We build rack servers and switches that each take two power supplies side by side at the back. We need a slim hot-plug supply that turns mains into 12 V DC, 100,000 a year.

1. Output: 770 W at 11.4 to 12.6 V from 100 to 240 V mains, continuously, with air entering at up to 35 °C. Either unit carries the host alone, and a failed one must not pull down the shared output.
2. It fits our bay, 55 mm wide and 40.6 mm high. The seated card end lies 332 mm behind the bay's mouth. Nothing stands more than 30 mm out of the mouth.
3. Our socket takes a 1.6 mm card edge, 48.5 mm wide, with 2 x 19 contacts at 2.54 mm. The card is centred, with its underside 4 mm above the bay floor.
4. The bay's right wall has a latch slot 12 to 18 mm up and 3.5 mm deep. Its front edge is 326.5 mm ahead of the seated card end. At the rear, a tab 4 to 8 mm up stands 1.5 mm in and ends 21.5 mm ahead of the card end. An upside-down unit must stop on it.
5. Mains inlet: IEC 60320 C14. Our cords have bodies 23 to 27 mm wide and may be tugged at 50 N. A unit must not unlatch with its cord in.
6. One person swaps it in a running rack without tools. Release takes 20 N at most; withdrawal may take 80 N, with a margin of 1.5.
7. Air flows from the host end to the outer face and leaves no more than 20 K warmer. A failed unit must not let air back.
8. It rides through a 10 ms mains gap.
9. Lamps show mains, output and fault.
10. IEC 62368-1: no live part within reach of a 12 mm finger or a 3 x 15 mm pin; earth path under 0.1 ohm.
11. Mass under 1.3 kg.
12. Mid-priced: cost matters, but not ahead of reliability.

We assemble and test electronics ourselves. Pressing, moulding, casting, machining, extrusion, converting and finishing firms supply us.

## Design

The bay sets nearly everything. I make the case 54.5 x 40 mm, which leaves 0.5 mm across and, with a 0.1 mm label on top, 0.5 mm in height. The case is 322 mm long and the card stands out 10 mm behind it, so the face lies level with the bay's mouth.

Heat comes next. At 100 V I expect about 90% efficiency, so 770 W out means 855 W in, 8.6 A at the inlet and 85 W of heat. Air takes that away at a 15 K rise if 85 / (1.2 x 1005 x 15) = 4.7 l/s passes. The other loads are 120 N on the handle (80 N with its margin), 50 N on the cord and a thumb on the latch.

**A 40 mm fan in a 40 mm case**

A common 40 x 28 fan is rated at 28 CFM, 13 l/s in free air, and 650 Pa. But a 1 mm floor and a 0.8 mm top leave only 38.2 mm between them. A smaller frame gives away swept area and is a rarer part. I keep the 40 mm fan and cut windows for it in floor and top, so it fills the full height.

It can't stand at the face, where the inlet's flange already takes 30.4 of the 54.5 mm. At the card end it would leave a strip of about 9 mm for 64 A of copper. So it goes 64.4 mm behind the face, between a mains filter board in front and the main board behind. It sits to the left, and wires pass on the right.

Air would run back through that passage, so a moulded baffle closes the section round the fan, with a slot for the wires. The baffle also carries the fan, on two pegs and two long screws. Its lugs lie under the main board's two front screws, so it needs no fixings of its own.

The face has 16 vents of 6 mm square or a little less, about 530 mm² in all; at 4.7 l/s the air leaves at about 9 m/s. The rear grille has thirty 5 mm holes, 750 mm². For a failed unit I considered a flap, but it needs depth and can stick. The fan runs from the shared 12 V instead and keeps turning, unless it is the fan that fails. A short in it would pull down the rail: through about 0.1 ohm of wire it draws 120 A. An electronic fuse on the secondary card therefore feeds the fan. It holds the current to 2 A, against 0.83 A in running, and cuts a short off within 1 µs for good. That takes 0.12 mC, or 0.12 V off a rail with 1,000 µF.

Against a dead fan, several small film flaps must still go inside the rear grille, where about 16 mm is free above the board; if one sticks, the others still let air in. I have yet to work out a film that opens at 4.7 l/s and still shuts. The 3 mm strip between board and grille, about 150 mm², and the notch at the right rear corner also need a seal, because no flap on the grille covers them.

**Converter and boards**

A boost stage holds about 400 V on a 470 µF capacitor, and a resonant half bridge with a 17:1 transformer makes the 12 V. A hard-switched bridge would be simpler to control but adds switching loss, and I have no air to spare. ORing switches at the output keep a failed unit off the shared rail.

Left alone, the capacitor would hold its charge long after the cord is out. Two 150 kohm resistors lie across it in parallel and cost 2.1 of the 85 W. Should one break, the other still drains it to 60 V. With resistor and capacitor at the top of their tolerances, that takes 157.5 kohm x 564 µF x ln(400 / 60) = 169 s.

The main board is itself the card edge, 1.6 mm thick, so 64 A crosses no extra connector. Its end is bevelled and its corners are chamfered. Control cards stand upright along the right wall, edge-on to the air.

The bridge, boost devices and half bridge share an extruded aluminium sink 81.5 mm long. They shed 37 W; at an estimated 1.1 K/W that is 41 K over the air. The sink is live. It stands 2.6 mm from the left wall, and a 0.4 mm polycarbonate film lies over it. A 0.25 mm film lies under the boards. The top film is clear, because it also closes two small windows over the control cards.

**The case as a load path**

An extruded tube would be stiff, but boards would have to slide in from one end and no plug or screw could be reached. I choose a folded base with a deep cover, both galvanised steel DX51D from progressive dies, which 100,000 a year pays for. Boards and fan then go in from above. The dies ask for one thickness per piece, corner reliefs and drawn collars for threads. Five M2.5 countersunk screws hold the cover, and five dimples on the base's left wall press against its side for electrical contact.

The face is folded up from the floor, so a pull at its lower edge goes straight into the base. Its upper edge would hinge forward. On the left the cover therefore has a lip that overlaps its front by 1.5 mm. Over the inlet, where only 1.65 mm of sheet is left, three tenons of the face stand in slots of the cover.

The handle is a 5 mm round loop in die-cast A380, coated black. Taken as a simple beam across its 31.4 mm feet, 120 N gives 120 x 31.4 / 4 = 942 N·mm, or 77 MPa on a 12.3 mm³ section. A380 yields at about 160 MPa. Two M2.5 screws from behind hold it.

**Letting go only when the cord is out**

A sliding bolt needs guides and a spring. A leaf along the right wall needs 0.8 mm of width and room to swing, and is latch, guide and spring in one. It is stamped from 420 stainless, hardened and riveted at its rear end. A flange bent from its edge passes through the wall as the catch, 3 mm proud. Its rear is a ramp that leads it into the bay, and its front is square. A pull on the latched unit presses the leaf outward against the wall, so it doesn't work loose.

I estimate 15 N on the moulded grip to draw the catch in by 3.3 mm. At the front rivet the moment is 15 x 56.5 = 850 N·mm. On the 7.9 mm of strip left beside the hole that is about 1,000 MPa, which needs the hardened state. The edge of the face's slot stops the leaf before it is overbent.

A finger on the leaf reaches up beside the cord. A 27 mm body passes it with 0.4 mm to spare. A 23 mm body lets it move 2.4 mm, and the catch moves a little over half as far. With the bay's play taken off, about 1 mm stays engaged.

A notch at the right rear corner clears the bay's tab. Upside down, the unit meets the tab 11.5 mm short, before its 10 mm card end reaches the socket.

**Order of assembly**

Standoffs and earth stud are clinched into the base. Handle, earth terminal, lower film, wired inlet, latch and filter board follow. Gap filler is dispensed under the output stage. The finished main board is lowered 14 mm too far forward and slid back, so that its card end passes out at the rear. It needs the fan's space to do so, and the fan with its baffle therefore drops in afterwards. Then come the plugs, cover, screws and labels.

**Check against the brief**

The flaps for when the fan is dead and the seal below them aren't in the model that follows yet, nor is the test hood built; all three hold up its release, and so does the half bridge's tank (point 8).

1. Output and sharing: to be tested, in 35 °C air, with the boost switch the part to watch. A shorted fan takes 0.12 V off the rail by calculation, to be tested, as is the fan's start within its fuse's 2 A.
2. Bay: met; the handle reaches 26 mm out.
3. Card edge: met, 48.5 mm wide, centred and 4 mm up.
4. Slot and tab: met, with 0.5 mm of play at the slot.
5. C14 inlet: met. Cord interlock: by calculation only 1 mm of catch is left on the narrowest cord, to be tested. 50 N tug: to be tested.
6. No tools: met. Release force: about 15 N, to be tested. Handle bar: met at 120 N; the pierced face behind it is to be tested.
7. Air: 15 K by calculation, to be tested, also with a failed unit. Missed when the fan itself is dead, until the grille's flaps and the seal below them are in and tested for leaks and sticking.
8. Gap: missed at the worst moment. From 400 to 340 V the capacitor gives 10.4 J, 12.7 ms at 820 W, but 10.2 ms if it is 20% low. On 50 Hz mains its ripple then dips to about 391 V, and a gap that starts there leaves 8.6 ms. The half bridge must hold the output down to 325 V, for 10.9 ms; its tank has yet to be worked out for that. To be tested.
9. Lamps: met, two green and one amber.
10. Reach: met; bare live parts lie 20 mm or more behind the face, and the inlet's tabs are sleeved. Earth path and the rest of the standard: to be tested.
11. Mass: met, about 1.1 kg.
12. Cost: not costed.

I accept some weak spots. Cords wider than about 27.5 mm won't seat. The catch clears the bay by only about 0.3 mm at full press; that stays open until the tolerances are summed, and if they use it up, the face's slot must be wider. The sink is live, so nobody may work on an open unit under power. The test bench therefore needs a hood that cuts the mains and stays locked for 3 minutes more, until the 470 µF capacitor has drained below 60 V. And nothing is sealed against liquid.

design.py (build123d, millimetres) builds the pieces and their assembly, and ends with product, the parts list, where each made piece names the folder of its shop programs. Its other words: bodies: what moves as one, the first standing still; joins: how the copies of a body hold; joints: a tree, each at 0 in the pose drawn; stops: copies that meet at the end of a range; cables: drawn only; order: each copy with the way it comes from, and how far; show: about six seconds of the product at work; set: formed after fitting; part_of: the larger machine; in_place: wound, tied or threaded where it sits; limbs: a latch, tab or flap that bends as part of its piece; yearly: how many are made in a year; spec: the ratings, loads, sizes and flows of such a product; tools: tool points with their payload. Part 1 of 2:

FILE: design.py
import math

from build123d import *


# Case: x across, y from the front face back. It slides into the maker's own bay of 55 x 40.6.
W, L, H = 54.5, 322, 40
COVER_T, COVER_R = 0.8, 0.65  # sheet and inside bend radius
BASE_T, BASE_R = 1, 0.8
PLAY = 0.1
COVER_BEND, BASE_BEND = COVER_T + COVER_R, BASE_T + BASE_R
BASE_X = COVER_T + PLAY  # outside of the base's left wall
INNER_L, INNER_R = BASE_X + BASE_T, W - BASE_X - BASE_T
BASE_L, BASE_H = L - 3, 38.8
CORNER = BASE_BEND + 0.5  # reliefs beside the front bend
SKIRT, TOE_IN = 1.2, 1  # lower edge of the cover's sides; they are bent a degree further than they sit, and hug the base
LIP_X, LIP_Z = 2.5, 37.3  # the cover's lip holds the panel's left part against a pull
TONGUE_W, NOTCH_D = 8, 1.6  # the panel's tongue and the cover's notch for it
EAVE, TENON_W, TENON_PITCH = 1.7, 5, 9.5  # over the inlet, the panel stands in three slots of the cover
CARD_WINDOW_X, CARD_WINDOW, CARD_WINDOW_Y = 46.7, (6.6, 18), (212, 276)
SEAM_SLOT, SEAM_SLOTS = 1, [(0, 11.5), (0, 58), (0, 99), (W, 99)]  # small slots in the top bends
PRY_Y, PRY = 112, (10, 1.2)  # notch to lift the cover by
GRILLE_Z, GRILLE_RELIEF = 8.6, 2.5
GRILLE_HOLE, GRILLE_PITCH, GRILLE_COUNT, GRILLE_MID = 5, 6.2, (8, 4), 23.5
EAR_X, EAR_Z, EAR_SCREW = 8.5, (9.3, 16.5), (5.6, 12.9)  # both left walls end in an ear, screwed together from the rear
DIMPLE, DIMPLE_Z, DIMPLE_Y = (3, 0.15), 8, range(60, 300, 50)  # contacts on the base's left wall, which the cover's side presses on
BAY_KEY = (L - 12, 3, GRILLE_Z - 0.3)  # start, bottom and top of a notch in the right side: upside down, the unit meets the bay's tab 11.5 short
CATCH_ROOM = (20, 17)  # corner of the cover that is cut away for the catch
CASE_SCREW_Z, LEFT_SCREW_Y = 26, [6]
RIGHT_SCREW_Y = [40, 170, 308]
SINK_HEAD, SINK_HOLE = 3.8, 2.7  # countersinks for M2.5 small heads and rivets
COLLAR_D, COLLAR_H = 2.5, 0.9  # tapped M2.5

# Front panel
VENT, VENT_PITCH, VENT_MID_Z, VENT_R = 6, (7.5, 7.2), 19.6, 0.5
HANDLE_X, HANDLE_Z = 20.2, (4.3, 35.7)
HANDLE_D, HANDLE_OUT, HANDLE_R = 5, 23.5, 5.5
HANDLE_TAP = 6.5
VENT_ROWS = {-2: (3, 4), -1: range(5), 0: (1, 2, 3), 1: (0, 1), 2: (0, 1), 3: (0, 1)}  # columns, counted from the handle
VENT_LEFT, VENT_NARROW = 2.8, 4.8  # the first column and the two vents beside the inlet are narrower
VENT_LOW = 2.9  # the lowest row stays a thickness off the bend
LAMP_X, LAMP_Z, LAMP_PITCH, LAMP_D, LAMP_HOLE = 4.4, 12.6, 5.08, 3, 3.5
INLET_X, INLET_Z = 38.7, 27.4
INLET_FLANGE, INLET_FLANGE_T = (30.4, 22.4), 2.5
INLET_CUT, INLET_BEHIND, INLET_TAB = (27.2, 19.5), 16.5, 7
C14_RECESS, C14_DEPTH, C14_CORNER = (24.25, 16.3), 17, 4.5  # IEC 60320 C14
C14_PINS = {"L": (7, 2, 13), "N": (-7, 2, 13), "E": (0, -2, 16)}  # IEC 60320 C14: place and length of the 2 x 4 pins; earth lowest, so line is on the right

# Latch
LEAF_T, LEAF_R, LEAF_Z = 0.8, 1.2, (2.7, 13.3)
LEAF_X = INNER_R - LEAF_T / 2
LEAF_END, LEAF_ROOT, RIVET_Y = 54, 38, (41, 49)
LEAF_MID = sum(LEAF_Z) / 2
FLARE_Y, FLARE, CRANK_Y, CRANK, TIP_Y, GRIP_X = 4, 16, -7, 100, -19, 42.2
FINGER_X, FINGER_Y, FINGER_Z = 52.6, -3.8, 27.5  # a moulded C13 body, 23 to 27.5 wide, passes the finger and then keeps the catch 1 or more out
CATCH_Y, CATCH_LAND, CATCH_OUT, RAMP_X = (6, 17), 1.5, 3, W - 0.4
PRESS = 7  # degrees that the leaf bends until it meets the panel
SLOT_X = round(INNER_R - LEAF_T + (FLARE_Y - BASE_T) * math.tan(math.radians(FLARE)) - (LEAF_ROOT - BASE_T) * math.tan(math.radians(PRESS)), 1)
SLOT_Z = 16.2
CATCH_SLOT = (CATCH_Y[1] + 1.5, LEAF_Z[1] - 0.3, SLOT_Z - 0.5)  # its end, bottom and top
FLARE_ROOM = FLARE_Y + 0.5  # below the slot's top, the right wall begins here
GRIP_Y, GRIP = -10, (3.4, 11, 15)
KEY_Y, KEY_D = -15, 3.5  # the grip is keyed through a hole in the leaf

# Fan 40 x 28, holes on a 32 square
FAN, FAN_T, FAN_P, FAN_HOLE, FAN_FLANGE, FAN_R, FAN_BORE, FAN_HUB = 40, 28, 32, 3.5, 4, 3.4, 37.6, 21
FAN_X, FAN_Y = 23.4, 64.4
FAN_WINDOW, FAN_CRADLE = (FAN + 0.4, FAN_T + 0.6), FAN - 1  # the fan touches neither window
LINER_T, ROOF_T, LINER_X, ROOF_LINER_Y = 0.25, 0.4, 2.8, 26
BAFFLE_T, BAFFLE_GAP, PEG_L, WIRE_SLOT, WIRE_SLOT_X = 2, 0.2, 3, (5, 6), 47.5
BOSS_D, BOSS_L, PILOT, FAN_SCREW_L = 6, 6, 2.3, 35
LUG_T, LUG_L, LUG_W, GUSSET_T, GUSSET_Z = 2, 10.5, 8, 1.5, 26  # the baffle's lugs lie under the main board's front screws
LABEL_T, RATING_LABEL, RATING_AT, WARNING_LABEL, WARNING_AT = 0.1, (38.5, 140), (22.7, 217), (15, 34), (W / 2, 304)

# Boards
BOARD_Z, BOARD_T, LEAD_OUT, LEAD_PLAY = 4, 1.6, 1.2, 0.3
DECK = BOARD_Z + BOARD_T
FILTER_OUTLINE = [(2.2, 3), (22, 3), (22, 17.5), (48.5, 17.5), (48.5, 62.5), (2.2, 62.5)]  # all that is live lies 20 or more behind the vents
FILTER_SCREWS = [(15.5, 9), (44, 46)]
FINGER_PITCH, FINGERS, FINGER_L, BEVEL, BEVEL_ANGLE = 2.54, 19, 10, 1.1, 20  # the maker's own 2.54 mm power card edge
MAIN_X, MAIN_Y, LEAD_IN = 3, 95, 1.2
MAIN_OUTLINE = [(MAIN_X, MAIN_Y), (W - MAIN_X, MAIN_Y), (W - MAIN_X, L + FINGER_L - LEAD_IN), (W - MAIN_X - LEAD_IN, L + FINGER_L),
                (MAIN_X + LEAD_IN, L + FINGER_L), (MAIN_X, L + FINGER_L - LEAD_IN)]
LUG_SCREWS, INNER_SCREWS = [(13.6, 100.5), (46, 100.5)], [(35.5, 212), (7.5, 256.5), (33, 314)]
MAIN_SCREWS = LUG_SCREWS + INNER_SCREWS
FILLER_OUTLINE = [(4.5, 278), (46, 278), (46, 310), (22, 310), (22, 316), (4.5, 316)]  # under the rectifiers, shunts and ORing switches
STANDOFF_D, BOARD_HOLE, STUD_D, STUD_AT = 4.2, 3.2, 3, (43, 9)
CARD_X, CARD_H, CARD_TAB, CARD_PIN_H, HEADER_PITCH = 47, 30.5, (15, 33), 5, 2
HEADER_X = CARD_X + BOARD_T + 1
PRIMARY_Y, PRIMARY_L, PRIMARY_PINS = 199.5, 50, [0, 1, *range(4, 18)]  # two pins are left out for creepage
SECONDARY_Y, SECONDARY_L, SECONDARY_PINS = 256.5, 48, range(18)
FIRST_PIN, PIN_OUT = 3.5, 0.5

# Heat sink. At 100 V and full load it sheds 37 W from 185 cm2, at 1.1 K/W: 85 C, and 130 C in the boost switch
# The devices lie on thermal paste, which isn't drawn
SINK_X, SINK_W, SINK_SPINE, SINK_FOOT = 16, 11.5, 3.5, 3.4
FIN_T, FIN_PITCH, FINS = 1.2, 4.6, 6
WINGS, SINK_RELIEF = (12, 10, 7), 2  # the top fins reach out over the devices; the foot stands back from their pads
SINK_H = SINK_FOOT + FINS * FIN_PITCH
DEVICE_Z = SINK_FOOT + 2 * FIN_PITCH + (FIN_PITCH - FIN_T) / 2  # the screws come out between two fins
FOOT_X, FOOT_END, FOOT_HOLE = -8, 5, 2.7
DEVICE_Y = BRIDGE_Y, BOOST_Y, DIODE_Y, SENSOR_Y, LOW_Y, HIGH_Y = 119.5, 139, 152, 161.5, 170.5, 183.5
SINK_Y, SINK_L = 107.5, 81.5
TAB_T, BRIDGE_T, SENSOR_T = 2.7, 3.5, 0.8

# Leaded parts: the diameter and the places of their leads, pin 1 first
BRIDGE = 1.2, [(2.2, 5.08 * (k - 1.5)) for k in range(4)]
MOSFET = 0.9, [(2.7, -2.54), (6.4, 0), (2.7, 2.54)]  # the drain is cranked forward for creepage
DIODE = 0.9, [(2.7, -2.54), (2.7, 2.54)]
SENSOR = 0.5, [(2.7, -1.25), (2.7, 1.25)]
OUTPUT_CHOKE = 1.7, [(3.2 * k, y) for k in (-1, 0, 1) for y in (-3.5, 3.5)]
PFC_CHOKE = 1.2, [(0, -12), (0, 12)]
BULK = 1.2, [(-5, 30), (5, 30)]
TRANSFORMER = 1.7, [(-5, -13.5), (5, -13.5), *[(10.8 * group + 3.2 * k, 13) for group in (-1, 0, 1) for k in (-1, 0, 1)]]
STANDBY = 0.6, [*[(6.5, 4.2 * (k - 1.5)) for k in range(4)], (-6.5, -6.3), (-6.5, 6.3)]
FILTER_CHOKE = 1.1, [(-6, -4.5), (-6, 4.5), (6, -4.5), (6, 4.5)]
FUSE = 0.8, [(0, 0), (5.5, 0)]
BLEED = 0.8, [(-7.5, 0), (7.5, 0)]
WIRE_TERMINAL = 1.2, [(0, 0)]
LAMPS = 0.5, [(x, y) for y in (4.5, 7, 9.5) for x in (-1, 1.5)]
MAINS_PLUG = 1.4, [(-3.96, 0), (3.96, 0)]
SIGNAL_PLUG = 0.5, [(0, 2 * (k - 1.5)) for k in range(4)]
LAMP_PLUG, FAN_PLUG = [(0.5, [(pitch * (k - 1.5), 0) for k in range(4)]) for pitch in (2, 2.5)]  # neither fits the other's socket
PRIMARY_HEADER = 0.5, [(0, FIRST_PIN + HEADER_PITCH * k) for k in PRIMARY_PINS]
SECONDARY_HEADER = 0.5, [(0, FIRST_PIN + HEADER_PITCH * k) for k in SECONDARY_PINS]
BULK_D, BULK_L = 25, 55
ON_MAIN = {"D1": (BRIDGE, SINK_X, BRIDGE_Y), "Q1": (MOSFET, SINK_X, BOOST_Y), "D2": (DIODE, SINK_X, DIODE_Y), "TH2": (SENSOR, SINK_X, SENSOR_Y),
           "Q2": (MOSFET, SINK_X, LOW_Y), "Q3": (MOSFET, SINK_X, HIGH_Y), "L1": (PFC_CHOKE, 40.5, 122.5), "C2": (BULK, 37.5, 168.5),
           "T1": (TRANSFORMER, 28, 263), "T2": (STANDBY, 12, 219.5), "L2": (OUTPUT_CHOKE, 12.5, 293.8), "J1": (MAINS_PLUG, 27, 101),
           "J2": (PRIMARY_HEADER, HEADER_X, PRIMARY_Y), "J3": (SECONDARY_HEADER, HEADER_X, SECONDARY_Y),
           "R1": (BLEED, 33, 224), "R2": (BLEED, 33, 231)}  # across C2
ON_FILTER = {"J1": (MAINS_PLUG, 10.4, 24.5), "F1": (FUSE, 6.5, 32.5), "L1": (FILTER_CHOKE, 25, 39), "L3": (FILTER_CHOKE, 25, 53.5),
             "J2": (WIRE_TERMINAL, 11, 59.8), "J4": (WIRE_TERMINAL, 39, 60), "H1": (LAMPS, LAMP_X, 0), "J3": (SIGNAL_PLUG, 10, 10.5)}
ON_CARD = {"J2": (LAMP_PLUG, 28.5, 22), "J3": (FAN_PLUG, 41, 22), "F1": ((0, []), 41, 14)}  # on the secondary card's back; the plugs are open to the top

UP = (Align.CENTER, Align.CENTER, Align.MIN)
DOWN = (Align.CENTER, Align.CENTER, Align.MAX)
FRONT = Plane.XZ  # sketches in x and z; a negative amount goes into the case
SIDE = Plane.YZ  # sketches in y and z


def span(x0, y0, x1, y1):
    return [(x0, y0), (x1, y0), (x1, y1), (x0, y1)]


def block(x, y, z, mode=Mode.ADD):
    """A box between two values on each axis."""
    with Locations((sum(x) / 2, sum(y) / 2, sum(z) / 2)):
        Box(abs(x[1] - x[0]), abs(y[1] - y[0]), abs(z[1] - z[0]), mode=mode)


def bent(points, t, r):
    """The section of a sheet whose middle follows the points."""
    with BuildSketch(mode=Mode.PRIVATE) as section:
        with BuildLine():
            FilletPolyline(*points, radius=r + t / 2)
        trace(line_width=t)
    return section.sketch


def vents():
    """The corners of each square vent, in x and z."""
    for column, rows in VENT_ROWS.items():
        for row in rows:
            x, z = HANDLE_X + column * VENT_PITCH[0] - VENT / 2, VENT_MID_Z + (row - 2) * VENT_PITCH[1] - VENT / 2
            corners = span(max(x, VENT_LEFT), max(z, VENT_LOW), x + (VENT_NARROW if column == 0 and row > 1 else VENT), z + VENT)
            if (column, row) == (-1, 4):  # one corner gives way to the handle's foot
                corners[2:3] = [(x + VENT, z + VENT - 2), (x + VENT - 2, z + VENT)]
            yield corners


def wall_places(left, right, inset, z):
    """Places on the side walls, with z pointing out of the case."""
    return [Location((inset, y, z), (0, -90, 0)) for y in left] + [Location((W - inset, y, z), (0, 90, 0)) for y in right]


def lead_places(parts):
    return [(x + dx, y + dy, d + LEAD_PLAY) for (d, pins), x, y in parts.values() for dx, dy in pins]


TENONS, TENON_SLOT = [INLET_X + k * TENON_PITCH for k in (-1, 0, 1)], (TENON_W + 0.6, BASE_T + 0.4)
EAVE_X = (HANDLE_X + TONGUE_W / 2, INNER_R)
LAMP_PLACES = [(LAMP_X, LAMP_Z + k * LAMP_PITCH) for k in (-1, 0, 1)]
FOOT_SCREWS = [(SINK_X + FOOT_X, SINK_Y + y) for y in (FOOT_END, SINK_L - FOOT_END)]
FAN_HOLES = [(x, z) for z in (-FAN_P / 2, FAN_P / 2) for x in (-FAN_P / 2, FAN_P / 2)]
FAN_PEGS, FAN_SCREWS = [[(FAN_X + x, H / 2 + z) for x, z in pair] for pair in (FAN_HOLES[:2], FAN_HOLES[2:])]
GRILLE_HOLES = {(i, j): (W / 2 + (i - (GRILLE_COUNT[0] - 1) / 2) * GRILLE_PITCH, GRILLE_MID + (j - (GRILLE_COUNT[1] - 1) / 2) * GRILLE_PITCH)
                for i in range(GRILLE_COUNT[0]) for j in range(GRILLE_COUNT[1]) if i > 1 or j}  # two give way to the ear
EAR_AT = Location((EAR_SCREW[0], L, EAR_SCREW[1]), (-90, 0, 0))
GRIP_AT = Location((GRIP_X, GRIP_Y, LEAF_MID))
CRANK_X = LEAF_X + (FLARE_Y - CRANK_Y) * math.tan(math.radians(FLARE))
LEAF_LINE = [(LEAF_X, LEAF_END), (LEAF_X, FLARE_Y), (CRANK_X, CRANK_Y), (GRIP_X, CRANK_Y - (CRANK_X - GRIP_X) / math.tan(math.radians(CRANK - FLARE))), (GRIP_X, TIP_Y)]


def make_base():
    left, right, mid = BASE_X + BASE_T / 2, W - BASE_X - BASE_T / 2, BASE_T / 2
    with BuildPart() as base:
        with BuildSketch(FRONT.offset(-BASE_BEND)):
            add(bent([(left, BASE_H), (left, mid), (right, mid), (right, BASE_H)], BASE_T, BASE_R))
        extrude(amount=BASE_BEND - BASE_L)
        for x in ((0, BASE_X + CORNER), (W - BASE_X - CORNER, W)):
            block(x, (0, CORNER), (0, CORNER), Mode.SUBTRACT)
        for x in ((BASE_X, INNER_L), (INNER_R, W - BASE_X)):  # the walls' noses back the panel up
            block(x, (BASE_T + PLAY, CORNER), (CORNER, BASE_H))
        block((W - BASE_X - CORNER, W), (0, FLARE_ROOM), (0, CATCH_SLOT[2]), Mode.SUBTRACT)
        # front panel
        with BuildSketch(SIDE.offset(BASE_X + CORNER)):
            add(bent([(mid, BASE_H), (mid, mid), (CORNER, mid)], BASE_T, BASE_R))
        extrude(amount=SLOT_X - BASE_X - CORNER)
        block((BASE_X, SLOT_X), (0, BASE_T), (CORNER, BASE_H))
        block((SLOT_X, W - BASE_X), (0, BASE_T), (SLOT_Z, BASE_H))
        block((SLOT_X, W - BASE_X - CORNER), (0, CORNER), (0, CORNER), Mode.SUBTRACT)
        block((HANDLE_X - TONGUE_W / 2 + 0.3, HANDLE_X + TONGUE_W / 2 - 0.3), (0, BASE_T), (BASE_H, H))
        with Locations(*[(x, BASE_T / 2, BASE_H) for x in TENONS]):
            Box(TENON_W, BASE_T, H - BASE_H, align=UP)
        with BuildSketch(FRONT) as openings:
            for corners in vents():
                Polygon(*corners, align=None)
            with Locations((INLET_X, INLET_Z)):
                Rectangle(*INLET_CUT)
            fillet(openings.vertices(), VENT_R)
            with Locations(*LAMP_PLACES):
                Circle(LAMP_HOLE / 2)
            with Locations(*[(HANDLE_X, z) for z in HANDLE_Z]):
                Circle(SINK_HOLE / 2)
        extrude(amount=-BASE_T, mode=Mode.SUBTRACT)
        # floor
        with BuildSketch():
            with Locations((FAN_X, FAN_Y + FAN_T / 2)):
                RectangleRounded(FAN_CRADLE, FAN_WINDOW[1], VENT_R)
            with Locations(*FILTER_SCREWS, *MAIN_SCREWS):
                Circle(STANDOFF_D / 2)
            with Locations(STUD_AT):
                Circle(STUD_D / 2)
        extrude(amount=BASE_T, mode=Mode.SUBTRACT)
        # walls: the catch's slot, the rivets' countersinks and the tapped collars
        block((INNER_R, W), (BASE_T + PLAY, CATCH_SLOT[0]), CATCH_SLOT[1:], Mode.SUBTRACT)
        with Locations(*wall_places([], RIVET_Y, BASE_X, LEAF_MID)):
            CounterSinkHole(SINK_HOLE / 2, SINK_HEAD / 2, BASE_T, 90)
        with Locations(*wall_places(LEFT_SCREW_Y, RIGHT_SCREW_Y, BASE_X, CASE_SCREW_Z)):
            Cylinder((COLLAR_D + BASE_T) / 2, BASE_T + COLLAR_H, align=DOWN)
            Hole(COLLAR_D / 2, BASE_T + COLLAR_H)
        # contacts, key notch and rear ear
        with Locations(*wall_places(DIMPLE_Y, [], BASE_X, DIMPLE_Z)):
            Cylinder(DIMPLE[0] / 2, DIMPLE[1], align=UP)
        with Locations(*wall_places(DIMPLE_Y, [], INNER_L, DIMPLE_Z)):
            Cylinder(DIMPLE[0] / 2, DIMPLE[1], align=UP, mode=Mode.SUBTRACT)
        block((INNER_R, W), (BAY_KEY[0], L), BAY_KEY[1:], Mode.SUBTRACT)
        with BuildSketch(Plane.XY.offset(EAR_Z[0])):
            add(bent([(left, BASE_L), (left, L - COVER_T - mid), (EAR_X, L - COVER_T - mid)], BASE_T, BASE_R))
        extrude(amount=EAR_Z[1] - EAR_Z[0])
        with Locations(EAR_AT * Pos(Z=-COVER_T)):
            Cylinder((COLLAR_D + BASE_T) / 2, BASE_T + COLLAR_H, align=DOWN)
            Hole(COLLAR_D / 2, BASE_T + COLLAR_H)
    return base.part

def make_cover():
    mid, top, notch = COVER_T / 2, H - COVER_T / 2, HANDLE_X - TONGUE_W / 2
    with BuildPart() as cover:
        with BuildSketch(FRONT):
            add(bent([(mid, SKIRT), (mid, top), (W - mid, top), (W - mid, SKIRT)], COVER_T, COVER_R))
        extrude(amount=-L)
        block((0, W), (L - 1, L), (GRILLE_Z - 0.3, H), Mode.SUBTRACT)
        block((0, W), (L - GRILLE_RELIEF, L), (H - GRILLE_RELIEF, H), Mode.SUBTRACT)
        # rear grille
        with BuildSketch(SIDE.offset(GRILLE_RELIEF)):
            add(bent([(L - GRILLE_RELIEF, top), (L - mid, top), (L - mid, GRILLE_Z)], COVER_T, COVER_R))
        extrude(amount=W - 2 * GRILLE_RELIEF)
        block((0, W), (L - COVER_T, L), (GRILLE_Z, H - GRILLE_RELIEF))
        with BuildSketch(FRONT.offset(-L)):
            with Locations(*GRILLE_HOLES.values()):
                RectangleRounded(GRILLE_HOLE, GRILLE_HOLE, VENT_R)
        extrude(amount=COVER_T, mode=Mode.SUBTRACT)
        # rear ear between its reliefs, and key notch
        block((0, EAR_X + 0.5), (L - COVER_T, L), (GRILLE_Z, EAR_Z[1] + 0.5), Mode.SUBTRACT)
        block((0, COVER_T), (L - GRILLE_RELIEF, L), (EAR_Z[0] - 1, EAR_Z[1] + 1), Mode.SUBTRACT)
        with BuildSketch(Plane.XY.offset(EAR_Z[0])):
            add(bent([(mid, L - GRILLE_RELIEF), (mid, L - mid), (EAR_X, L - mid)], COVER_T, COVER_R))
        extrude(amount=EAR_Z[1] - EAR_Z[0])
        block((W - COVER_T, W), (BAY_KEY[0], L), (0, BAY_KEY[2]), Mode.SUBTRACT)
        # front lip, between its reliefs
        block((COVER_BEND, notch + TONGUE_W), (0, NOTCH_D), (H - COVER_T, H), Mode.SUBTRACT)
        with BuildSketch(SIDE.offset(LIP_X)):
            add(bent([(NOTCH_D, top), (-PLAY - mid, top), (-PLAY - mid, LIP_Z)], COVER_T, COVER_R))
        extrude(amount=notch - LIP_X)
        block(EAVE_X, (-EAVE, 0), (H - COVER_T, H))
        with BuildSketch(Plane.XY.offset(H)):
            with Locations(*[(x, BASE_T / 2) for x in TENONS]):
                RectangleRounded(*TENON_SLOT, 0.3)
            with Locations((FAN_X, FAN_Y + FAN_T / 2)):
                RectangleRounded(*FAN_WINDOW, VENT_R)
            with Locations(*[(CARD_WINDOW_X, y) for y in CARD_WINDOW_Y]):
                RectangleRounded(*CARD_WINDOW, VENT_R)
        extrude(amount=-COVER_T, mode=Mode.SUBTRACT)
        with Locations(*[(x, y, H) for x, y in SEAM_SLOTS]):
            Box(2 * COVER_BEND, SEAM_SLOT, 2 * COVER_BEND, mode=Mode.SUBTRACT)
        block((0, COVER_T), (PRY_Y - PRY[0] / 2, PRY_Y + PRY[0] / 2), (0, SKIRT + PRY[1]), Mode.SUBTRACT)
        block((W - COVER_T, W), (0, CATCH_ROOM[0]), (0, CATCH_ROOM[1]), Mode.SUBTRACT)
        with Locations(*wall_places(LEFT_SCREW_Y, RIGHT_SCREW_Y, 0, CASE_SCREW_Z), EAR_AT):
            CounterSinkHole(SINK_HOLE / 2, SINK_HEAD / 2, COVER_T, 90)
    return cover.part


def make_latch_leaf():
    shelf = LEAF_Z[1] + LEAF_R + LEAF_T / 2
    with BuildPart() as leaf:
        with BuildSketch(Plane.XY.offset(LEAF_Z[0])):
            add(bent(LEAF_LINE, LEAF_T, LEAF_R))
        extrude(amount=FINGER_Z - LEAF_Z[0])
        block((0, W + CATCH_OUT), (FINGER_Y, LEAF_END), (LEAF_Z[1], H), Mode.SUBTRACT)
        block((0, FINGER_X), (TIP_Y, 0), (LEAF_Z[1], H), Mode.SUBTRACT)
        # the catch: a square front edge, and a ramp that leads it into the bay
        with BuildSketch(FRONT.offset(-CATCH_Y[0])):
            add(bent([(LEAF_X, LEAF_MID), (LEAF_X, shelf), (W + CATCH_OUT, shelf)], LEAF_T, LEAF_R))
        extrude(amount=CATCH_Y[0] - CATCH_Y[1])
        with BuildSketch():
            Polygon((W + CATCH_OUT, CATCH_Y[0] + CATCH_LAND), (W + CATCH_OUT, CATCH_Y[1]), (RAMP_X, CATCH_Y[1]), align=None)
        extrude(amount=H, mode=Mode.SUBTRACT)
        with Locations(*wall_places([], RIVET_Y, INNER_L, LEAF_MID)):
            Hole(SINK_HOLE / 2, LEAF_T)
        with Locations(Location((GRIP_X, KEY_Y, LEAF_MID), (0, 90, 0))):
            Hole(KEY_D / 2, LEAF_T)
    return leaf.part


def make_latch_grip(cored=True):
    """It is moulded over the leaf's tip; y = 0 is its rear face."""
    thick, long, high = GRIP
    with BuildPart() as grip:
        with BuildSketch(SIDE):
            with Locations((-long / 2, 0)):
                RectangleRounded(long, high, 1.5)
        extrude(amount=thick / 2, both=True, taper=1)
        fillet(grip.edges().group_by(Axis.X)[0] + grip.edges().group_by(Axis.X)[-1], 0.7)
        with BuildSketch(SIDE.offset(thick / 2)):  # ribs for the thumb
            with Locations((-long / 2, 0)), GridLocations(2.4, 0, 4, 1):
                SlotOverall(high - 4, 1.1, rotation=90)
        extrude(amount=0.2)
        if cored:
            add(GRIP_AT.inverse() * make_latch_leaf(), mode=Mode.SUBTRACT)
    return grip.part


def make_handle(tapped=True):
    """Its feet stand on y = 0. They are tapped M2.5"""
    half = (HANDLE_Z[1] - HANDLE_Z[0]) / 2
    with BuildPart() as handle:
        with BuildLine(SIDE):
            FilletPolyline((0, -half), (-HANDLE_OUT, -half), (-HANDLE_OUT, half), (0, half), radius=HANDLE_R)
        with BuildSketch(FRONT):
            with Locations((0, -half)):
                Circle(HANDLE_D / 2)
        sweep()
        if tapped:
            with Locations(*[Location((0, 0, z), (-90, 0, 0)) for z in (-half, half)]):
                Hole(1.25, HANDLE_TAP)
                Hole(2.05 / 2, HANDLE_TAP + 1.2)
    return handle.part


def make_fan_baffle():
    """It shuts the way round the fan and carries it, on two pegs and two screws. The fan's inlet lies on y = 0."""
    left, right, low, top = INNER_L + BAFFLE_GAP, INNER_R - BAFFLE_GAP, BASE_T + LINER_T + 0.15, H - COVER_T - ROOF_T - 0.1
    rear, shelf = BAFFLE_T + LUG_L, DECK + LUG_T
    with BuildPart() as baffle:
        with BuildSketch(FRONT):
            Polygon(*span(left, low, right, top), align=None)
            with BuildSketch(mode=Mode.SUBTRACT):
                with Locations((FAN_X, H / 2)):
                    Circle(FAN_BORE / 2)
                    Rectangle(FAN, top - low - 3, mode=Mode.INTERSECT)
            Polygon(*span(left, DECK, LUG_SCREWS[0][0] + LUG_W / 2, shelf), align=None)
            with Locations((WIRE_SLOT_X, top)):
                SlotOverall(2 * WIRE_SLOT[1], WIRE_SLOT[0], rotation=90, mode=Mode.SUBTRACT)
        extrude(amount=-BAFFLE_T)
        # forked lugs, braced along the walls
        for wall, way, (x, y) in ((left, 1, LUG_SCREWS[0]), (right, -1, LUG_SCREWS[1])):
            end, web = x + way * LUG_W / 2, wall + way * GUSSET_T
            with BuildSketch(FRONT.offset(-BAFFLE_T)):
                Polygon(*[(wall, DECK), (end, DECK), (end, shelf), (web, shelf), (web, GUSSET_Z), (wall, GUSSET_Z)][::way], align=None)
            extrude(amount=LUG_L, dir=(0, 1, 0), taper=0.5)
            with BuildSketch():
                with Locations((x, rear)):
                    SlotCenterToCenter(2 * (FAN_Y + FAN_T + rear - y), BOARD_HOLE, rotation=90)
            extrude(amount=shelf, mode=Mode.SUBTRACT)
        with BuildSketch(SIDE):
            Polygon((BAFFLE_T, GUSSET_Z), (rear, shelf + 1), (rear, GUSSET_Z), align=None)
        extrude(amount=W, mode=Mode.SUBTRACT)
        with BuildSketch(FRONT.offset(-BAFFLE_T)):
            with Locations(*FAN_SCREWS):
                Circle(BOSS_D / 2)
            Polygon(*span(left, low, right, top), align=None, mode=Mode.INTERSECT)
        extrude(amount=BOSS_L, dir=(0, 1, 0), taper=0.5)
        with Locations(*[facing_front(x, 0, z) for x, z in FAN_SCREWS]):
            Hole(PILOT / 2, BAFFLE_T + BOSS_L)
        with BuildSketch(FRONT):
            with Locations(*FAN_PEGS):
                Circle(FAN_HOLE / 2 - 0.05)
        extrude(amount=PEG_L, taper=1)
    return baffle.part


def liner(y0, ahead=0.5):
    """Insulating film from y0 to the rear, led round the fan."""
    with BuildSketch(mode=Mode.PRIVATE) as film:
        Polygon(*span(LINER_X, y0, W - LINER_X, BASE_L - 1), align=None)
        Polygon(*span(0, FAN_Y - ahead, FAN_X + FAN / 2 + 0.5, FAN_Y + FAN_T + 0.3), align=None, mode=Mode.SUBTRACT)
    return film.sketch


def make_floor_liner():
    with BuildPart() as film:
        with BuildSketch():
            add(liner(3))
            Polygon(*span(FILTER_OUTLINE[1][0] + 2, 0, W, FILTER_OUTLINE[2][1] - 2), align=None, mode=Mode.SUBTRACT)
            with Locations(*FILTER_SCREWS, *MAIN_SCREWS):
                Circle(STANDOFF_D / 2 + 0.3, mode=Mode.SUBTRACT)
        extrude(amount=LINER_T)
    return film.part


def make_roof_liner():
    """It shuts the cover's two small windows as reinforced insulation; the cards' tabs show through it."""
    with BuildPart() as film:
        add(liner(ROOF_LINER_Y, ahead=3.5))
        extrude(amount=ROOF_T)
    return film.part


def make_label(size):
    with BuildPart() as label:
        with BuildSketch():
            RectangleRounded(*size, 1.5)
        extrude(amount=LABEL_T)
    return label.part


def make_input_sink():
    """The devices bear on x = 0."""
    with BuildPart() as sink:
        with BuildSketch(FRONT) as profile:
            Polygon((-SINK_W, 0), (-SINK_RELIEF, 0), (-SINK_RELIEF, 1), (0, 1 + SINK_RELIEF), (0, SINK_H), (-SINK_W, SINK_H), align=None)
            with Locations(*[(-SINK_SPINE - SINK_W, SINK_FOOT + k * FIN_PITCH + (FIN_PITCH - FIN_T) / 2) for k in range(FINS)]):
                RectangleRounded(2 * SINK_W, FIN_PITCH - FIN_T, 0.6, mode=Mode.SUBTRACT)
            for k, reach in enumerate(WINGS):
                Polygon(*span(0, SINK_H - k * FIN_PITCH - FIN_T, reach, SINK_H - k * FIN_PITCH), align=None)
            fillet([v for v in profile.vertices() if abs(v.X) < 0.01 and DEVICE_Z < v.Y < SINK_H - 0.01], 0.6)
        extrude(amount=-SINK_L)
        with Locations(*[Location((0, y - SINK_Y, DEVICE_Z), (0, 90, 0)) for y in DEVICE_Y]):
            Hole(1.5, SINK_SPINE)  # tapped M3
        with Locations((FOOT_X, FOOT_END), (FOOT_X, SINK_L - FOOT_END)):
            Cylinder(1.25, SINK_FOOT, align=UP, mode=Mode.SUBTRACT)  # tapped M2.5
    return sink.part


def bare_board(outline, holes):
    with BuildPart(mode=Mode.PRIVATE) as board:
        with BuildSketch():
            Polygon(*outline, align=None)
            for x, y, d in holes:
                with Locations((x, y)):
                    Circle(d / 2, mode=Mode.SUBTRACT)
        extrude(amount=BOARD_T)
    return board.part


def make_filter_board():
    return bare_board(FILTER_OUTLINE, lead_places(ON_FILTER) + [(*p, BOARD_HOLE) for p in FILTER_SCREWS])


def make_main_board():
    with BuildPart() as board:
        add(bare_board(MAIN_OUTLINE, lead_places(ON_MAIN) + [(*p, BOARD_HOLE) for p in MAIN_SCREWS] + [(*p, FOOT_HOLE) for p in FOOT_SCREWS]))
        for face, way in ((0, 1), (BOARD_T, -1)):
            with BuildSketch(SIDE):
                Polygon((L + FINGER_L - BEVEL, face), (L + FINGER_L, face), (L + FINGER_L, face + way * BEVEL * math.tan(math.radians(BEVEL_ANGLE))), align=None)
            extrude(amount=W, dir=(1, 0, 0), mode=Mode.SUBTRACT)
    return board.part


def card_outline(y0, length, window):
    """An upright control card, from its front lower corner. Its tab stands under a window of the cover."""
    a, b = window - y0 - CARD_TAB[0] / 2, window - y0 + CARD_TAB[0] / 2
    return [(0, 0), (length, 0), (length, CARD_H), (b + 1, CARD_H), (b, CARD_H + 1), (b, CARD_TAB[1]), (a, CARD_TAB[1]), (a, CARD_H + 1), (a - 1, CARD_H), (0, CARD_H)]


PRIMARY_OUTLINE = card_outline(PRIMARY_Y, PRIMARY_L, CARD_WINDOW_Y[0])
SECONDARY_OUTLINE = card_outline(SECONDARY_Y, SECONDARY_L, CARD_WINDOW_Y[1])


def make_primary_card():
    return bare_board(PRIMARY_OUTLINE, [(y, CARD_PIN_H, PRIMARY_HEADER[0] + LEAD_PLAY) for _, y in PRIMARY_HEADER[1]])


def make_secondary_card():
    return bare_board(SECONDARY_OUTLINE, [(y, CARD_PIN_H, SECONDARY_HEADER[0] + LEAD_PLAY) for _, y in SECONDARY_HEADER[1]] + lead_places(ON_CARD))


def make_inlet():
    """The flange bears on z = 0, and the cord comes from +z. The earth pin is the lower one."""
    (w, h), floor = (v / 2 for v in C14_RECESS), INLET_FLANGE_T - C14_DEPTH
    with BuildPart() as inlet:
        with BuildSketch():
            RectangleRounded(*INLET_FLANGE, 1)
        extrude(amount=INLET_FLANGE_T)
        with BuildSketch():
            RectangleRounded(INLET_CUT[0] - 0.2, INLET_CUT[1] - 0.2, 1)
        extrude(amount=-INLET_BEHIND)
        with BuildSketch(Plane.XY.offset(floor)) as recess:
            Polygon((-w, h), (-w, C14_CORNER - h), (C14_CORNER - w, -h), (w - C14_CORNER, -h), (w, C14_CORNER - h), (w, h), align=None)
            fillet(recess.vertices(), 1.5)
        extrude(amount=C14_DEPTH, mode=Mode.SUBTRACT)
        with Locations(*[(x, y, floor) for x, y, _ in C14_PINS.values()]):
            Box(0.8, 4, INLET_BEHIND, align=DOWN, mode=Mode.SUBTRACT)
        for side in (-1, 1):  # snaps behind the panel
            with BuildSketch(SIDE):
                Polygon((side * (INLET_CUT[1] / 2 - 0.3), -BASE_T - 0.05), (side * (INLET_CUT[1] / 2 + 0.6), -BASE_T - 0.05), (side * (INLET_CUT[1] / 2 - 0.3), -7), align=None)
            extrude(amount=4, both=True)
    return inlet.part


def make_inlet_pin(length):
    """A pin, from the recess's floor, with its solder tab behind the inlet."""
    with BuildPart() as pin:
        Box(2, 4, length, align=UP)
        chamfer(pin.edges().group_by(Axis.Z)[-1], 0.5)
        Box(0.8, 4, INLET_BEHIND + INLET_FLANGE_T - C14_DEPTH + INLET_TAB, align=DOWN)
    return pin.part


def make_sleeve():
    """Shrunk over a solder tab and its wire, from the inlet's back."""
    with BuildPart() as sleeve:
        with BuildSketch():
            RectangleRounded(3.2, 5, 1)
        extrude(amount=-INLET_TAB - 3)
        Box(0.75, 3.95, INLET_TAB, align=DOWN, mode=Mode.SUBTRACT)
        with Locations((0, 0, -INLET_TAB)):
            Hole(1.1, 3)
    return sleeve.part


def make_fan_frame():
    """The outlet face, with the struts, lies on z = 0."""
    with BuildPart() as frame:
        with BuildSketch(Plane.XY, Plane.XY.offset(FAN_T - FAN_FLANGE)):
            RectangleRounded(FAN, FAN, FAN_R)
        extrude(amount=FAN_FLANGE)
        with BuildSketch():
            Circle(FAN / 2 - 0.2)
            with Locations(*FAN_HOLES):
                Circle(FAN_R + 0.2)
        extrude(amount=FAN_T)
        with BuildSketch():
            Circle(FAN_BORE / 2)
            with Locations(*FAN_HOLES):
                Circle(FAN_HOLE / 2)
        extrude(amount=FAN_T, mode=Mode.SUBTRACT)
        with BuildSketch():
            Circle(FAN_HUB / 2)
            with PolarLocations((FAN_HUB + FAN_BORE) / 4, 4, 45):
                Rectangle((FAN_BORE - FAN_HUB) / 2 + 1, 1.6)
        extrude(amount=5)
    return frame.part


def make_fan_rotor():
    low, high = 5.4, FAN_T - 1
    with BuildPart() as blade:
        with BuildSketch(Plane.XY.offset(low + 4)):
            Polygon(*span(FAN_HUB / 2 - 1, -0.7, FAN_BORE / 2 - 0.5, 0.7), align=None)
        add(Solid.extrude_linear_with_rotation(blade.pending_faces[0], (0, 0, 0), (0, 0, high - low - 5), 55))
    with BuildPart() as rotor:
        with Locations((0, 0, low)):
            Cylinder(FAN_HUB / 2, high - low, align=UP)
        with PolarLocations(0, 5):
            add(blade.part)
    return rotor.part


def leads(part, top):
    """The part's leads, through the board. The board's top is z = 0."""
    with Locations(*[(x, y, -BOARD_T - LEAD_OUT) for x, y in part[1]]):
        Cylinder(part[0] / 2, BOARD_T + LEAD_OUT + top, align=UP)

def make_to220(part):
    """A fully insulated TO-220; its back lies on x = 0."""
    foot = DEVICE_Z - 12.2
    with BuildPart() as device:
        block((0, TAB_T), (-5.1, 5.1), (foot, foot + 15.4))
        block((0, 4.6), (-5.1, 5.1), (foot, foot + 8.8))
        with Locations(Location((TAB_T, 0, DEVICE_Z), (0, 90, 0))):
            Hole(1.6, TAB_T)
        leads(part, foot + 1)
        for x, y in part[1]:
            block((TAB_T, x + part[0] / 2), (y - part[0] / 2, y + part[0] / 2), (foot + 0.3, foot + 1.1))
    return device.part


def make_bridge():
    with BuildPart() as bridge:
        block((0, BRIDGE_T), (-11, 11), (1.5, 19.5))
        with Locations(Location((BRIDGE_T, 0, DEVICE_Z), (0, 90, 0))):
            Hole(1.7, BRIDGE_T)
        leads(BRIDGE, 2)
    return bridge.part


def make_sink_thermistor():
    """Potted in a ring lug, whose back lies on x = 0."""
    with BuildPart() as sensor:
        with Locations(Location((0, 0, DEVICE_Z), (0, 90, 0))):
            add(make_ring(5.6, 3.2, SENSOR_T))
        block((0, SENSOR_T), (-1.8, 1.8), (5, DEVICE_Z - 2))
        block((0, 3.4), (-1.8, 1.8), (5, DEVICE_Z - 3.5))
        leads(SENSOR, 6)
    return sensor.part


def make_output_choke():
    """One turn of copper bar through a ferrite block."""
    with BuildPart() as choke:
        Box(12, 10.5, 10, align=UP)
        leads(OUTPUT_CHOKE, 1)
    return choke.part


def make_gap_filler():
    """It is dispensed on the liner, and cures round the chips under the main board without pressing on them."""
    with BuildPart() as filler:
        with BuildSketch():
            Polygon(*FILLER_OUTLINE, align=None)
        extrude(amount=BOARD_Z - BASE_T - LINER_T)
    return filler.part


def make_ring_choke(part, d, thick, plane):
    """A wound ring that stands on its base."""
    with BuildPart() as choke:
        with BuildSketch(plane):
            with Locations((0, d / 2 + 1)):
                Circle(d / 2)
                Circle(d / 6, mode=Mode.SUBTRACT)
        extrude(amount=thick / 2, both=True)
        fillet(choke.edges().filter_by(GeomType.CIRCLE), d / 8)
        with BuildSketch(plane):
            Polygon(*span(-0.45 * d, 0, 0.45 * d, 2), align=None)
        extrude(amount=thick / 2 - 0.5, both=True)
        leads(part, 1)
    return choke.part


def make_bulk_capacitor():
    with BuildPart() as can:
        with Locations(Location((0, 0, BULK_D / 2), (90, 0, 0))):
            Cylinder(BULK_D / 2, BULK_L)
        fillet(can.edges().filter_by(GeomType.CIRCLE), 1.2)
        leads(BULK, BULK_D / 2)
        for x, y in BULK[1]:
            block((x - 0.7, x + 0.7), (0, y + 0.7), (BULK_D / 2 - 0.7, BULK_D / 2 + 0.7))
    return can.part


def make_core(w, d, h):
    """A pair of ferrite E cores round an upright winding; they stand on the bobbin's base."""
    with BuildPart() as core:
        block((-w / 2, w / 2), (-d / 2, d / 2), (2, 2 + h))
        block((-0.38 * w, 0.38 * w), (-d, d), (2 + 0.15 * h, 2 + 0.85 * h), Mode.SUBTRACT)
    return core.part


def make_winding(part, w, h, base, turn=0):
    with BuildPart() as winding:
        Box(*base, 2, align=UP)
        with Locations((0, 0, 2 + 0.15 * h)):
            Cylinder(0.37 * w, 0.7 * h, align=UP)
        with Locations((0, 0, 2)), PolarLocations(0.33 * w, 2, 90 + turn):  # where the ends come down to the pins
            Box(0.1 * w, 0.4 * w, 0.4 * h, align=UP)
        leads(part, 1)
    return winding.part


def make_fuse():
    """5 x 20, upright in its sleeve, with the upper lead brought down beside it."""
    far = FUSE[1][1][0]
    with BuildPart() as fuse:
        Cylinder(2.8, 21.5, align=UP)
        leads(FUSE, 22.5)
        block((-0.5, far + 0.5), (-0.5, 0.5), (22, 23))
    return fuse.part


def make_bleed_resistor():
    """It lies 1 mm clear of the board."""
    with BuildPart() as resistor:
        with Locations(Location((0, 0, 3), (0, 90, 0))):
            Cylinder(2, 11)
        leads(BLEED, 3)
        block((-8, 8), (-0.5, 0.5), (2.5, 3.5))
    return resistor.part


def make_fan_fuse():
    with BuildPart() as chip:
        Box(3, 3, 1, align=UP)
    return chip.part


def make_lamp_housing():
    with BuildPart() as housing:
        block((-2.2, 2.3), (BASE_T + 0.3, 11), (0, LAMP_Z + LAMP_PITCH + 2.5 - DECK))
        with Locations(*[facing_front(0, BASE_T + 0.3, z - DECK) for _, z in LAMP_PLACES]):
            Hole(LAMP_D / 2, 3)
        leads(LAMPS, 1)
    return housing.part


def make_lamp():
    with BuildPart() as lamp:
        with Locations((0, 0, -3)):
            Cylinder(LAMP_D / 2, 5.3, align=UP)
        fillet(lamp.edges().sort_by(Axis.Z)[-1], 1.4)
    return lamp.part


def make_plug(part, size):
    """A header and the plug that is pushed on after the boards are in, as one piece"""
    with BuildPart() as plug:
        Box(*size, align=UP)
        leads(part, 1)
    return plug.part


def make_card_plug(part):
    """An angled header with its plug, which is pushed on along the card, from above."""
    with BuildPart() as plug:
        block((part[1][0][0] - 2, part[1][-1][0] + 2), (-6.5, 1.5), (0, 5))
        leads(part, 1)
    return plug.part


def make_wire_terminal():
    """Crimped on the wire and on its insulation."""
    with BuildPart() as terminal:
        add(make_ring(2.8, 2.2, 5))
        Cylinder(1.4, 2, align=UP)
        leads(WIRE_TERMINAL, 1)
    return terminal.part


def make_header(part):
    """Angled pins: down into the main board, and sideways through a card."""
    d, pins = part
    with BuildPart() as header:
        block((-1, 1), (pins[0][1] - 1, pins[-1][1] + 1), (0, 2))
        leads(part, CARD_PIN_H + d)
        with Locations(*[Location((d, y, CARD_PIN_H), (0, -90, 0)) for _, y in pins]):
            Cylinder(d / 2 - 0.02, d + 1 + BOARD_T + PIN_OUT, align=UP)
    return header.part


def recess(d, top, depth):
    with Locations((0, 0, top)):
        Box(d, d / 4, depth, align=DOWN, mode=Mode.SUBTRACT)
        Box(d / 4, d, depth, align=DOWN, mode=Mode.SUBTRACT)


def make_screw(d, length, head, high):
    with BuildPart() as screw:
        Cylinder(head / 2, high, align=UP)
        fillet(screw.edges().sort_by(Axis.Z)[-1], 0.6 * high)
        Cylinder(d / 2, length, align=DOWN)
        recess(0.9 * d, high, 0.6 * high)
    return screw.part


def make_flat_head(length):
    with BuildPart() as shank:
        Cone(1.25, SINK_HEAD / 2, SINK_HEAD / 2 - 1.25, align=DOWN)
        Cylinder(1.25, length, align=DOWN)
    return shank.part


def make_case_screw():
    with BuildPart() as screw:
        add(make_flat_head(4))
        recess(2, 0, 0.7)
    return screw.part


def make_rivet():
    with BuildPart() as rivet:
        add(make_flat_head(BASE_T + LEAF_T))
        with Locations((0, 0, -BASE_T - LEAF_T)):
            Cylinder(2, 0.9, align=DOWN)
    return rivet.part


def make_ring(outer, bore, high, sides=0):
    with BuildPart() as ring:
        with BuildSketch():
            RegularPolygon(outer / 2, sides, major_radius=False) if sides else Circle(outer / 2)
            if bore:
                Circle(bore / 2, mode=Mode.SUBTRACT)
        extrude(amount=high)
    return ring.part


def make_earth_terminal():
    with BuildPart() as terminal:
        add(make_ring(6, 3.2, 0.75))
        block((-1.4, 1.4), (2.4, 7), (0, 0.75))
        with BuildSketch(FRONT.offset(-5.5)):
            with Locations((0, 1.6)):
                Circle(1.65)
                Circle(0.8, mode=Mode.SUBTRACT)
        extrude(amount=-4.8)
    return terminal.part


def on(parts, ref):
    return Location((*parts[ref][1:], DECK))


def facing_front(x, y, z):
    return Location((x, y, z), (90, 0, 0))


def upright(y):
    return Plane((CARD_X, y, DECK), (0, 1, 0), (1, 0, 0)).location


def on_card(ref):
    return upright(SECONDARY_Y) * Location((*ON_CARD[ref][1:], 0), (180, 0, 0))


if __name__ == "__main__":
    pin_at = {name: facing_front(INLET_X + x, C14_DEPTH - INLET_FLANGE_T, INLET_Z + z) for name, (x, z, _) in C14_PINS.items()}
    fan_at = Location((FAN_X, FAN_Y, H / 2), (-90, 0, 0))
    lamp, live_pin, mosfet, mains_plug = make_lamp(), make_inlet_pin(C14_PINS["L"][2]), make_to220(MOSFET), make_plug(MAINS_PLUG, (11.8, 8.5, 16.5))
    filter_choke, standoff, rivet, case_screw = make_ring_choke(FILTER_CHOKE, 22, 13, FRONT), make_ring(STANDOFF_D, 3, BOARD_Z), make_rivet(), make_case_screw()
    board_screw, device_screw, long_screw = [make_screw(3, length, 5.6, 2.4) for length in (5, 6, 8)]
    foot_screw, handle_screw, fan_screw = make_screw(2.5, 5, 5, 2.1), make_screw(2.5, 6, 4.7, 1.4), make_screw(2.9, FAN_SCREW_L, 5.5, 2.4)
    sleeve, wire_terminal, bleed_resistor = make_sleeve(), make_wire_terminal(), make_bleed_resistor()
    assembly = Compound(children=[
        Location() * make_base(),  # Base-1
        Location() * make_cover(),  # Cover-1
        Location((HANDLE_X, 0, sum(HANDLE_Z) / 2)) * make_handle(),  # Handle-1
        *[Location((HANDLE_X, BASE_T, z), (-90, 0, 0)) * handle_screw for z in HANDLE_Z],  # Handle screw
        Location() * make_latch_leaf(),  # Latch leaf-1
        GRIP_AT * make_latch_grip(),  # Latch grip-1
        *[place * rivet for place in wall_places([], RIVET_Y, BASE_X, LEAF_MID)],  # Rivet
        *[place * case_screw for place in [*wall_places(LEFT_SCREW_Y, RIGHT_SCREW_Y, 0, CASE_SCREW_Z), EAR_AT]],  # Case screw
        facing_front(INLET_X, 0, INLET_Z) * make_inlet(),  # Inlet-1
        *[pin_at[name] * live_pin for name in "LN"],  # Inlet pin
        pin_at["E"] * make_inlet_pin(C14_PINS["E"][2]),  # Inlet earth pin-1
        *[facing_front(INLET_X + x, INLET_BEHIND, INLET_Z + z) * sleeve for x, z, _ in C14_PINS.values()],  # Sleeve
        Location(STUD_AT) * make_ring(STUD_D, 0, 8),  # Earth stud-1
        Location((*STUD_AT, BASE_T)) * make_ring(6, 3.2, 0.8),  # Toothed washer-1
        Location((*STUD_AT, BASE_T + 0.8), (0, 0, 90)) * make_earth_terminal(),  # Earth terminal-1
        Location((*STUD_AT, BASE_T + 0.8 + 0.75)) * make_ring(5.5, 3, 2.4, 6),  # Earth nut-1
        *[Location(p) * standoff for p in FILTER_SCREWS + MAIN_SCREWS],  # Standoff
        *[Location((*p, DECK)) * board_screw for p in FILTER_SCREWS + INNER_SCREWS],  # Board screw
        *[Location((*p, DECK + LUG_T - 0.05)) * device_screw for p in LUG_SCREWS],  # Baffle screw
        Location((0, 0, BASE_T)) * make_floor_liner(),  # Floor liner-1
        Location((0, 0, BASE_T + LINER_T)) * make_gap_filler(),  # Gap filler-1
        Location((0, 0, H - COVER_T - ROOF_T)) * make_roof_liner(),  # Roof liner-1
        Location((*RATING_AT, H)) * make_label(RATING_LABEL),  # Rating label-1
        Location((*WARNING_AT, H)) * make_label(WARNING_LABEL),  # Warning label-1
        fan_at * make_fan_frame(),  # Fan frame-1
        fan_at * make_fan_rotor(),  # Fan rotor-1
        Location((0, FAN_Y + FAN_T, 0)) * make_fan_baffle(),  # Fan baffle-1
        *[facing_front(x, FAN_Y, z) * fan_screw for x, z in FAN_SCREWS],  # Fan screw
        Location((0, 0, BOARD_Z)) * make_filter_board(),  # Filter board-1
        on(ON_FILTER, "F1") * make_fuse(),  # Fuse-1
        *[on(ON_FILTER, ref) * filter_choke for ref in ("L1", "L3")],  # Filter choke
        on(ON_FILTER, "H1") * make_lamp_housing(),  # Lamp housing-1
        facing_front(LAMP_X, BASE_T + 0.3, LAMP_PLACES[0][1]) * lamp,  # Amber LED-1
        *[facing_front(x, BASE_T + 0.3, z) * lamp for x, z in LAMP_PLACES[1:]],  # Green LED
        on(ON_FILTER, "J3") * make_plug(SIGNAL_PLUG, (4.5, 9.9, 8)),  # Signal plug-1
        *[on(ON_FILTER, ref) * wire_terminal for ref in ("J2", "J4")],  # Wire terminal
        *[on(parts, "J1") * mains_plug for parts in (ON_MAIN, ON_FILTER)],  # Mains plug
        Location((0, 0, BOARD_Z)) * make_main_board(),  # Main board-1
        Location((SINK_X, SINK_Y, DECK)) * make_input_sink(),  # Input heat sink-1
        *[Location((*p, BOARD_Z), (180, 0, 0)) * foot_screw for p in FOOT_SCREWS],  # Sink screw
        on(ON_MAIN, "D1") * make_bridge(),  # Bridge rectifier-1
        on(ON_MAIN, "D2") * make_to220(DIODE),  # Boost diode-1
        *[on(ON_MAIN, ref) * mosfet for ref in ("Q1", "Q2", "Q3")],  # Power MOSFET
        on(ON_MAIN, "TH2") * make_sink_thermistor(),  # Sink thermistor-1
        Location((SINK_X + BRIDGE_T, BRIDGE_Y, DECK + DEVICE_Z), (0, 90, 0)) * long_screw,  # Bridge screw-1
        *[Location((SINK_X + (SENSOR_T if y == SENSOR_Y else TAB_T), y, DECK + DEVICE_Z), (0, 90, 0)) * device_screw for y in DEVICE_Y[1:]],  # Device screw
        on(ON_MAIN, "L2") * make_output_choke(),  # Output choke-1
        on(ON_MAIN, "L1") * make_ring_choke(PFC_CHOKE, 30, 16, SIDE),  # PFC choke-1
        on(ON_MAIN, "C2") * make_bulk_capacitor(),  # Bulk capacitor-1
        *[on(ON_MAIN, ref) * bleed_resistor for ref in ("R1", "R2")],  # Bleed resistor
        on(ON_MAIN, "T1") * make_core(34, 18, 26),  # Transformer core-1
        on(ON_MAIN, "T1") * make_winding(TRANSFORMER, 34, 26, (32, 30)),  # Transformer winding-1
        on(ON_MAIN, "T2") * Rot(0, 0, 90) * make_core(16, 5, 15),  # Standby core-1
        on(ON_MAIN, "T2") * make_winding(STANDBY, 16, 15, (16, 16), 90),  # Standby winding-1
        on(ON_MAIN, "J2") * make_header(PRIMARY_HEADER),  # Primary header-1
        on(ON_MAIN, "J3") * make_header(SECONDARY_HEADER),  # Secondary header-1
        upright(PRIMARY_Y) * make_primary_card(),  # Primary card-1
        upright(SECONDARY_Y) * make_secondary_card(),  # Secondary card-1
        on_card("J2") * make_card_plug(LAMP_PLUG),  # Lamp plug-1
        on_card("J3") * make_card_plug(FAN_PLUG),  # Fan plug-1
        on_card("F1") * make_fan_fuse(),  # Fan fuse-1
    ])


def made(folder, material, finish):
    return {"folder": folder, "material": material, "finish": finish}


def bought(name, material, finish, grams):
    return {"bought": name, "material": material, "finish": finish, "grams": grams}


def copies(name, *numbers):
    return [f"{name}-{n}" for n in numbers]


def put(names, way=(0, 0, 1), travel=50):
    return {"put": names if isinstance(names, list) else [names], "from": way, "travel": travel}


def cable(d, finish, *through):
    return {"d": d, "finish": finish, "through": [["case", *step] for step in through]}


def lead(parts, ref, pin, z):
    (_, pins), x, y = parts[ref]
    return [x + pins[pin][0], y + pins[pin][1], DECK + z]


def card_plug(ref):
    return [CARD_X - 2.5, SECONDARY_Y + ON_CARD[ref][1], DECK + ON_CARD[ref][2] + 6.5]
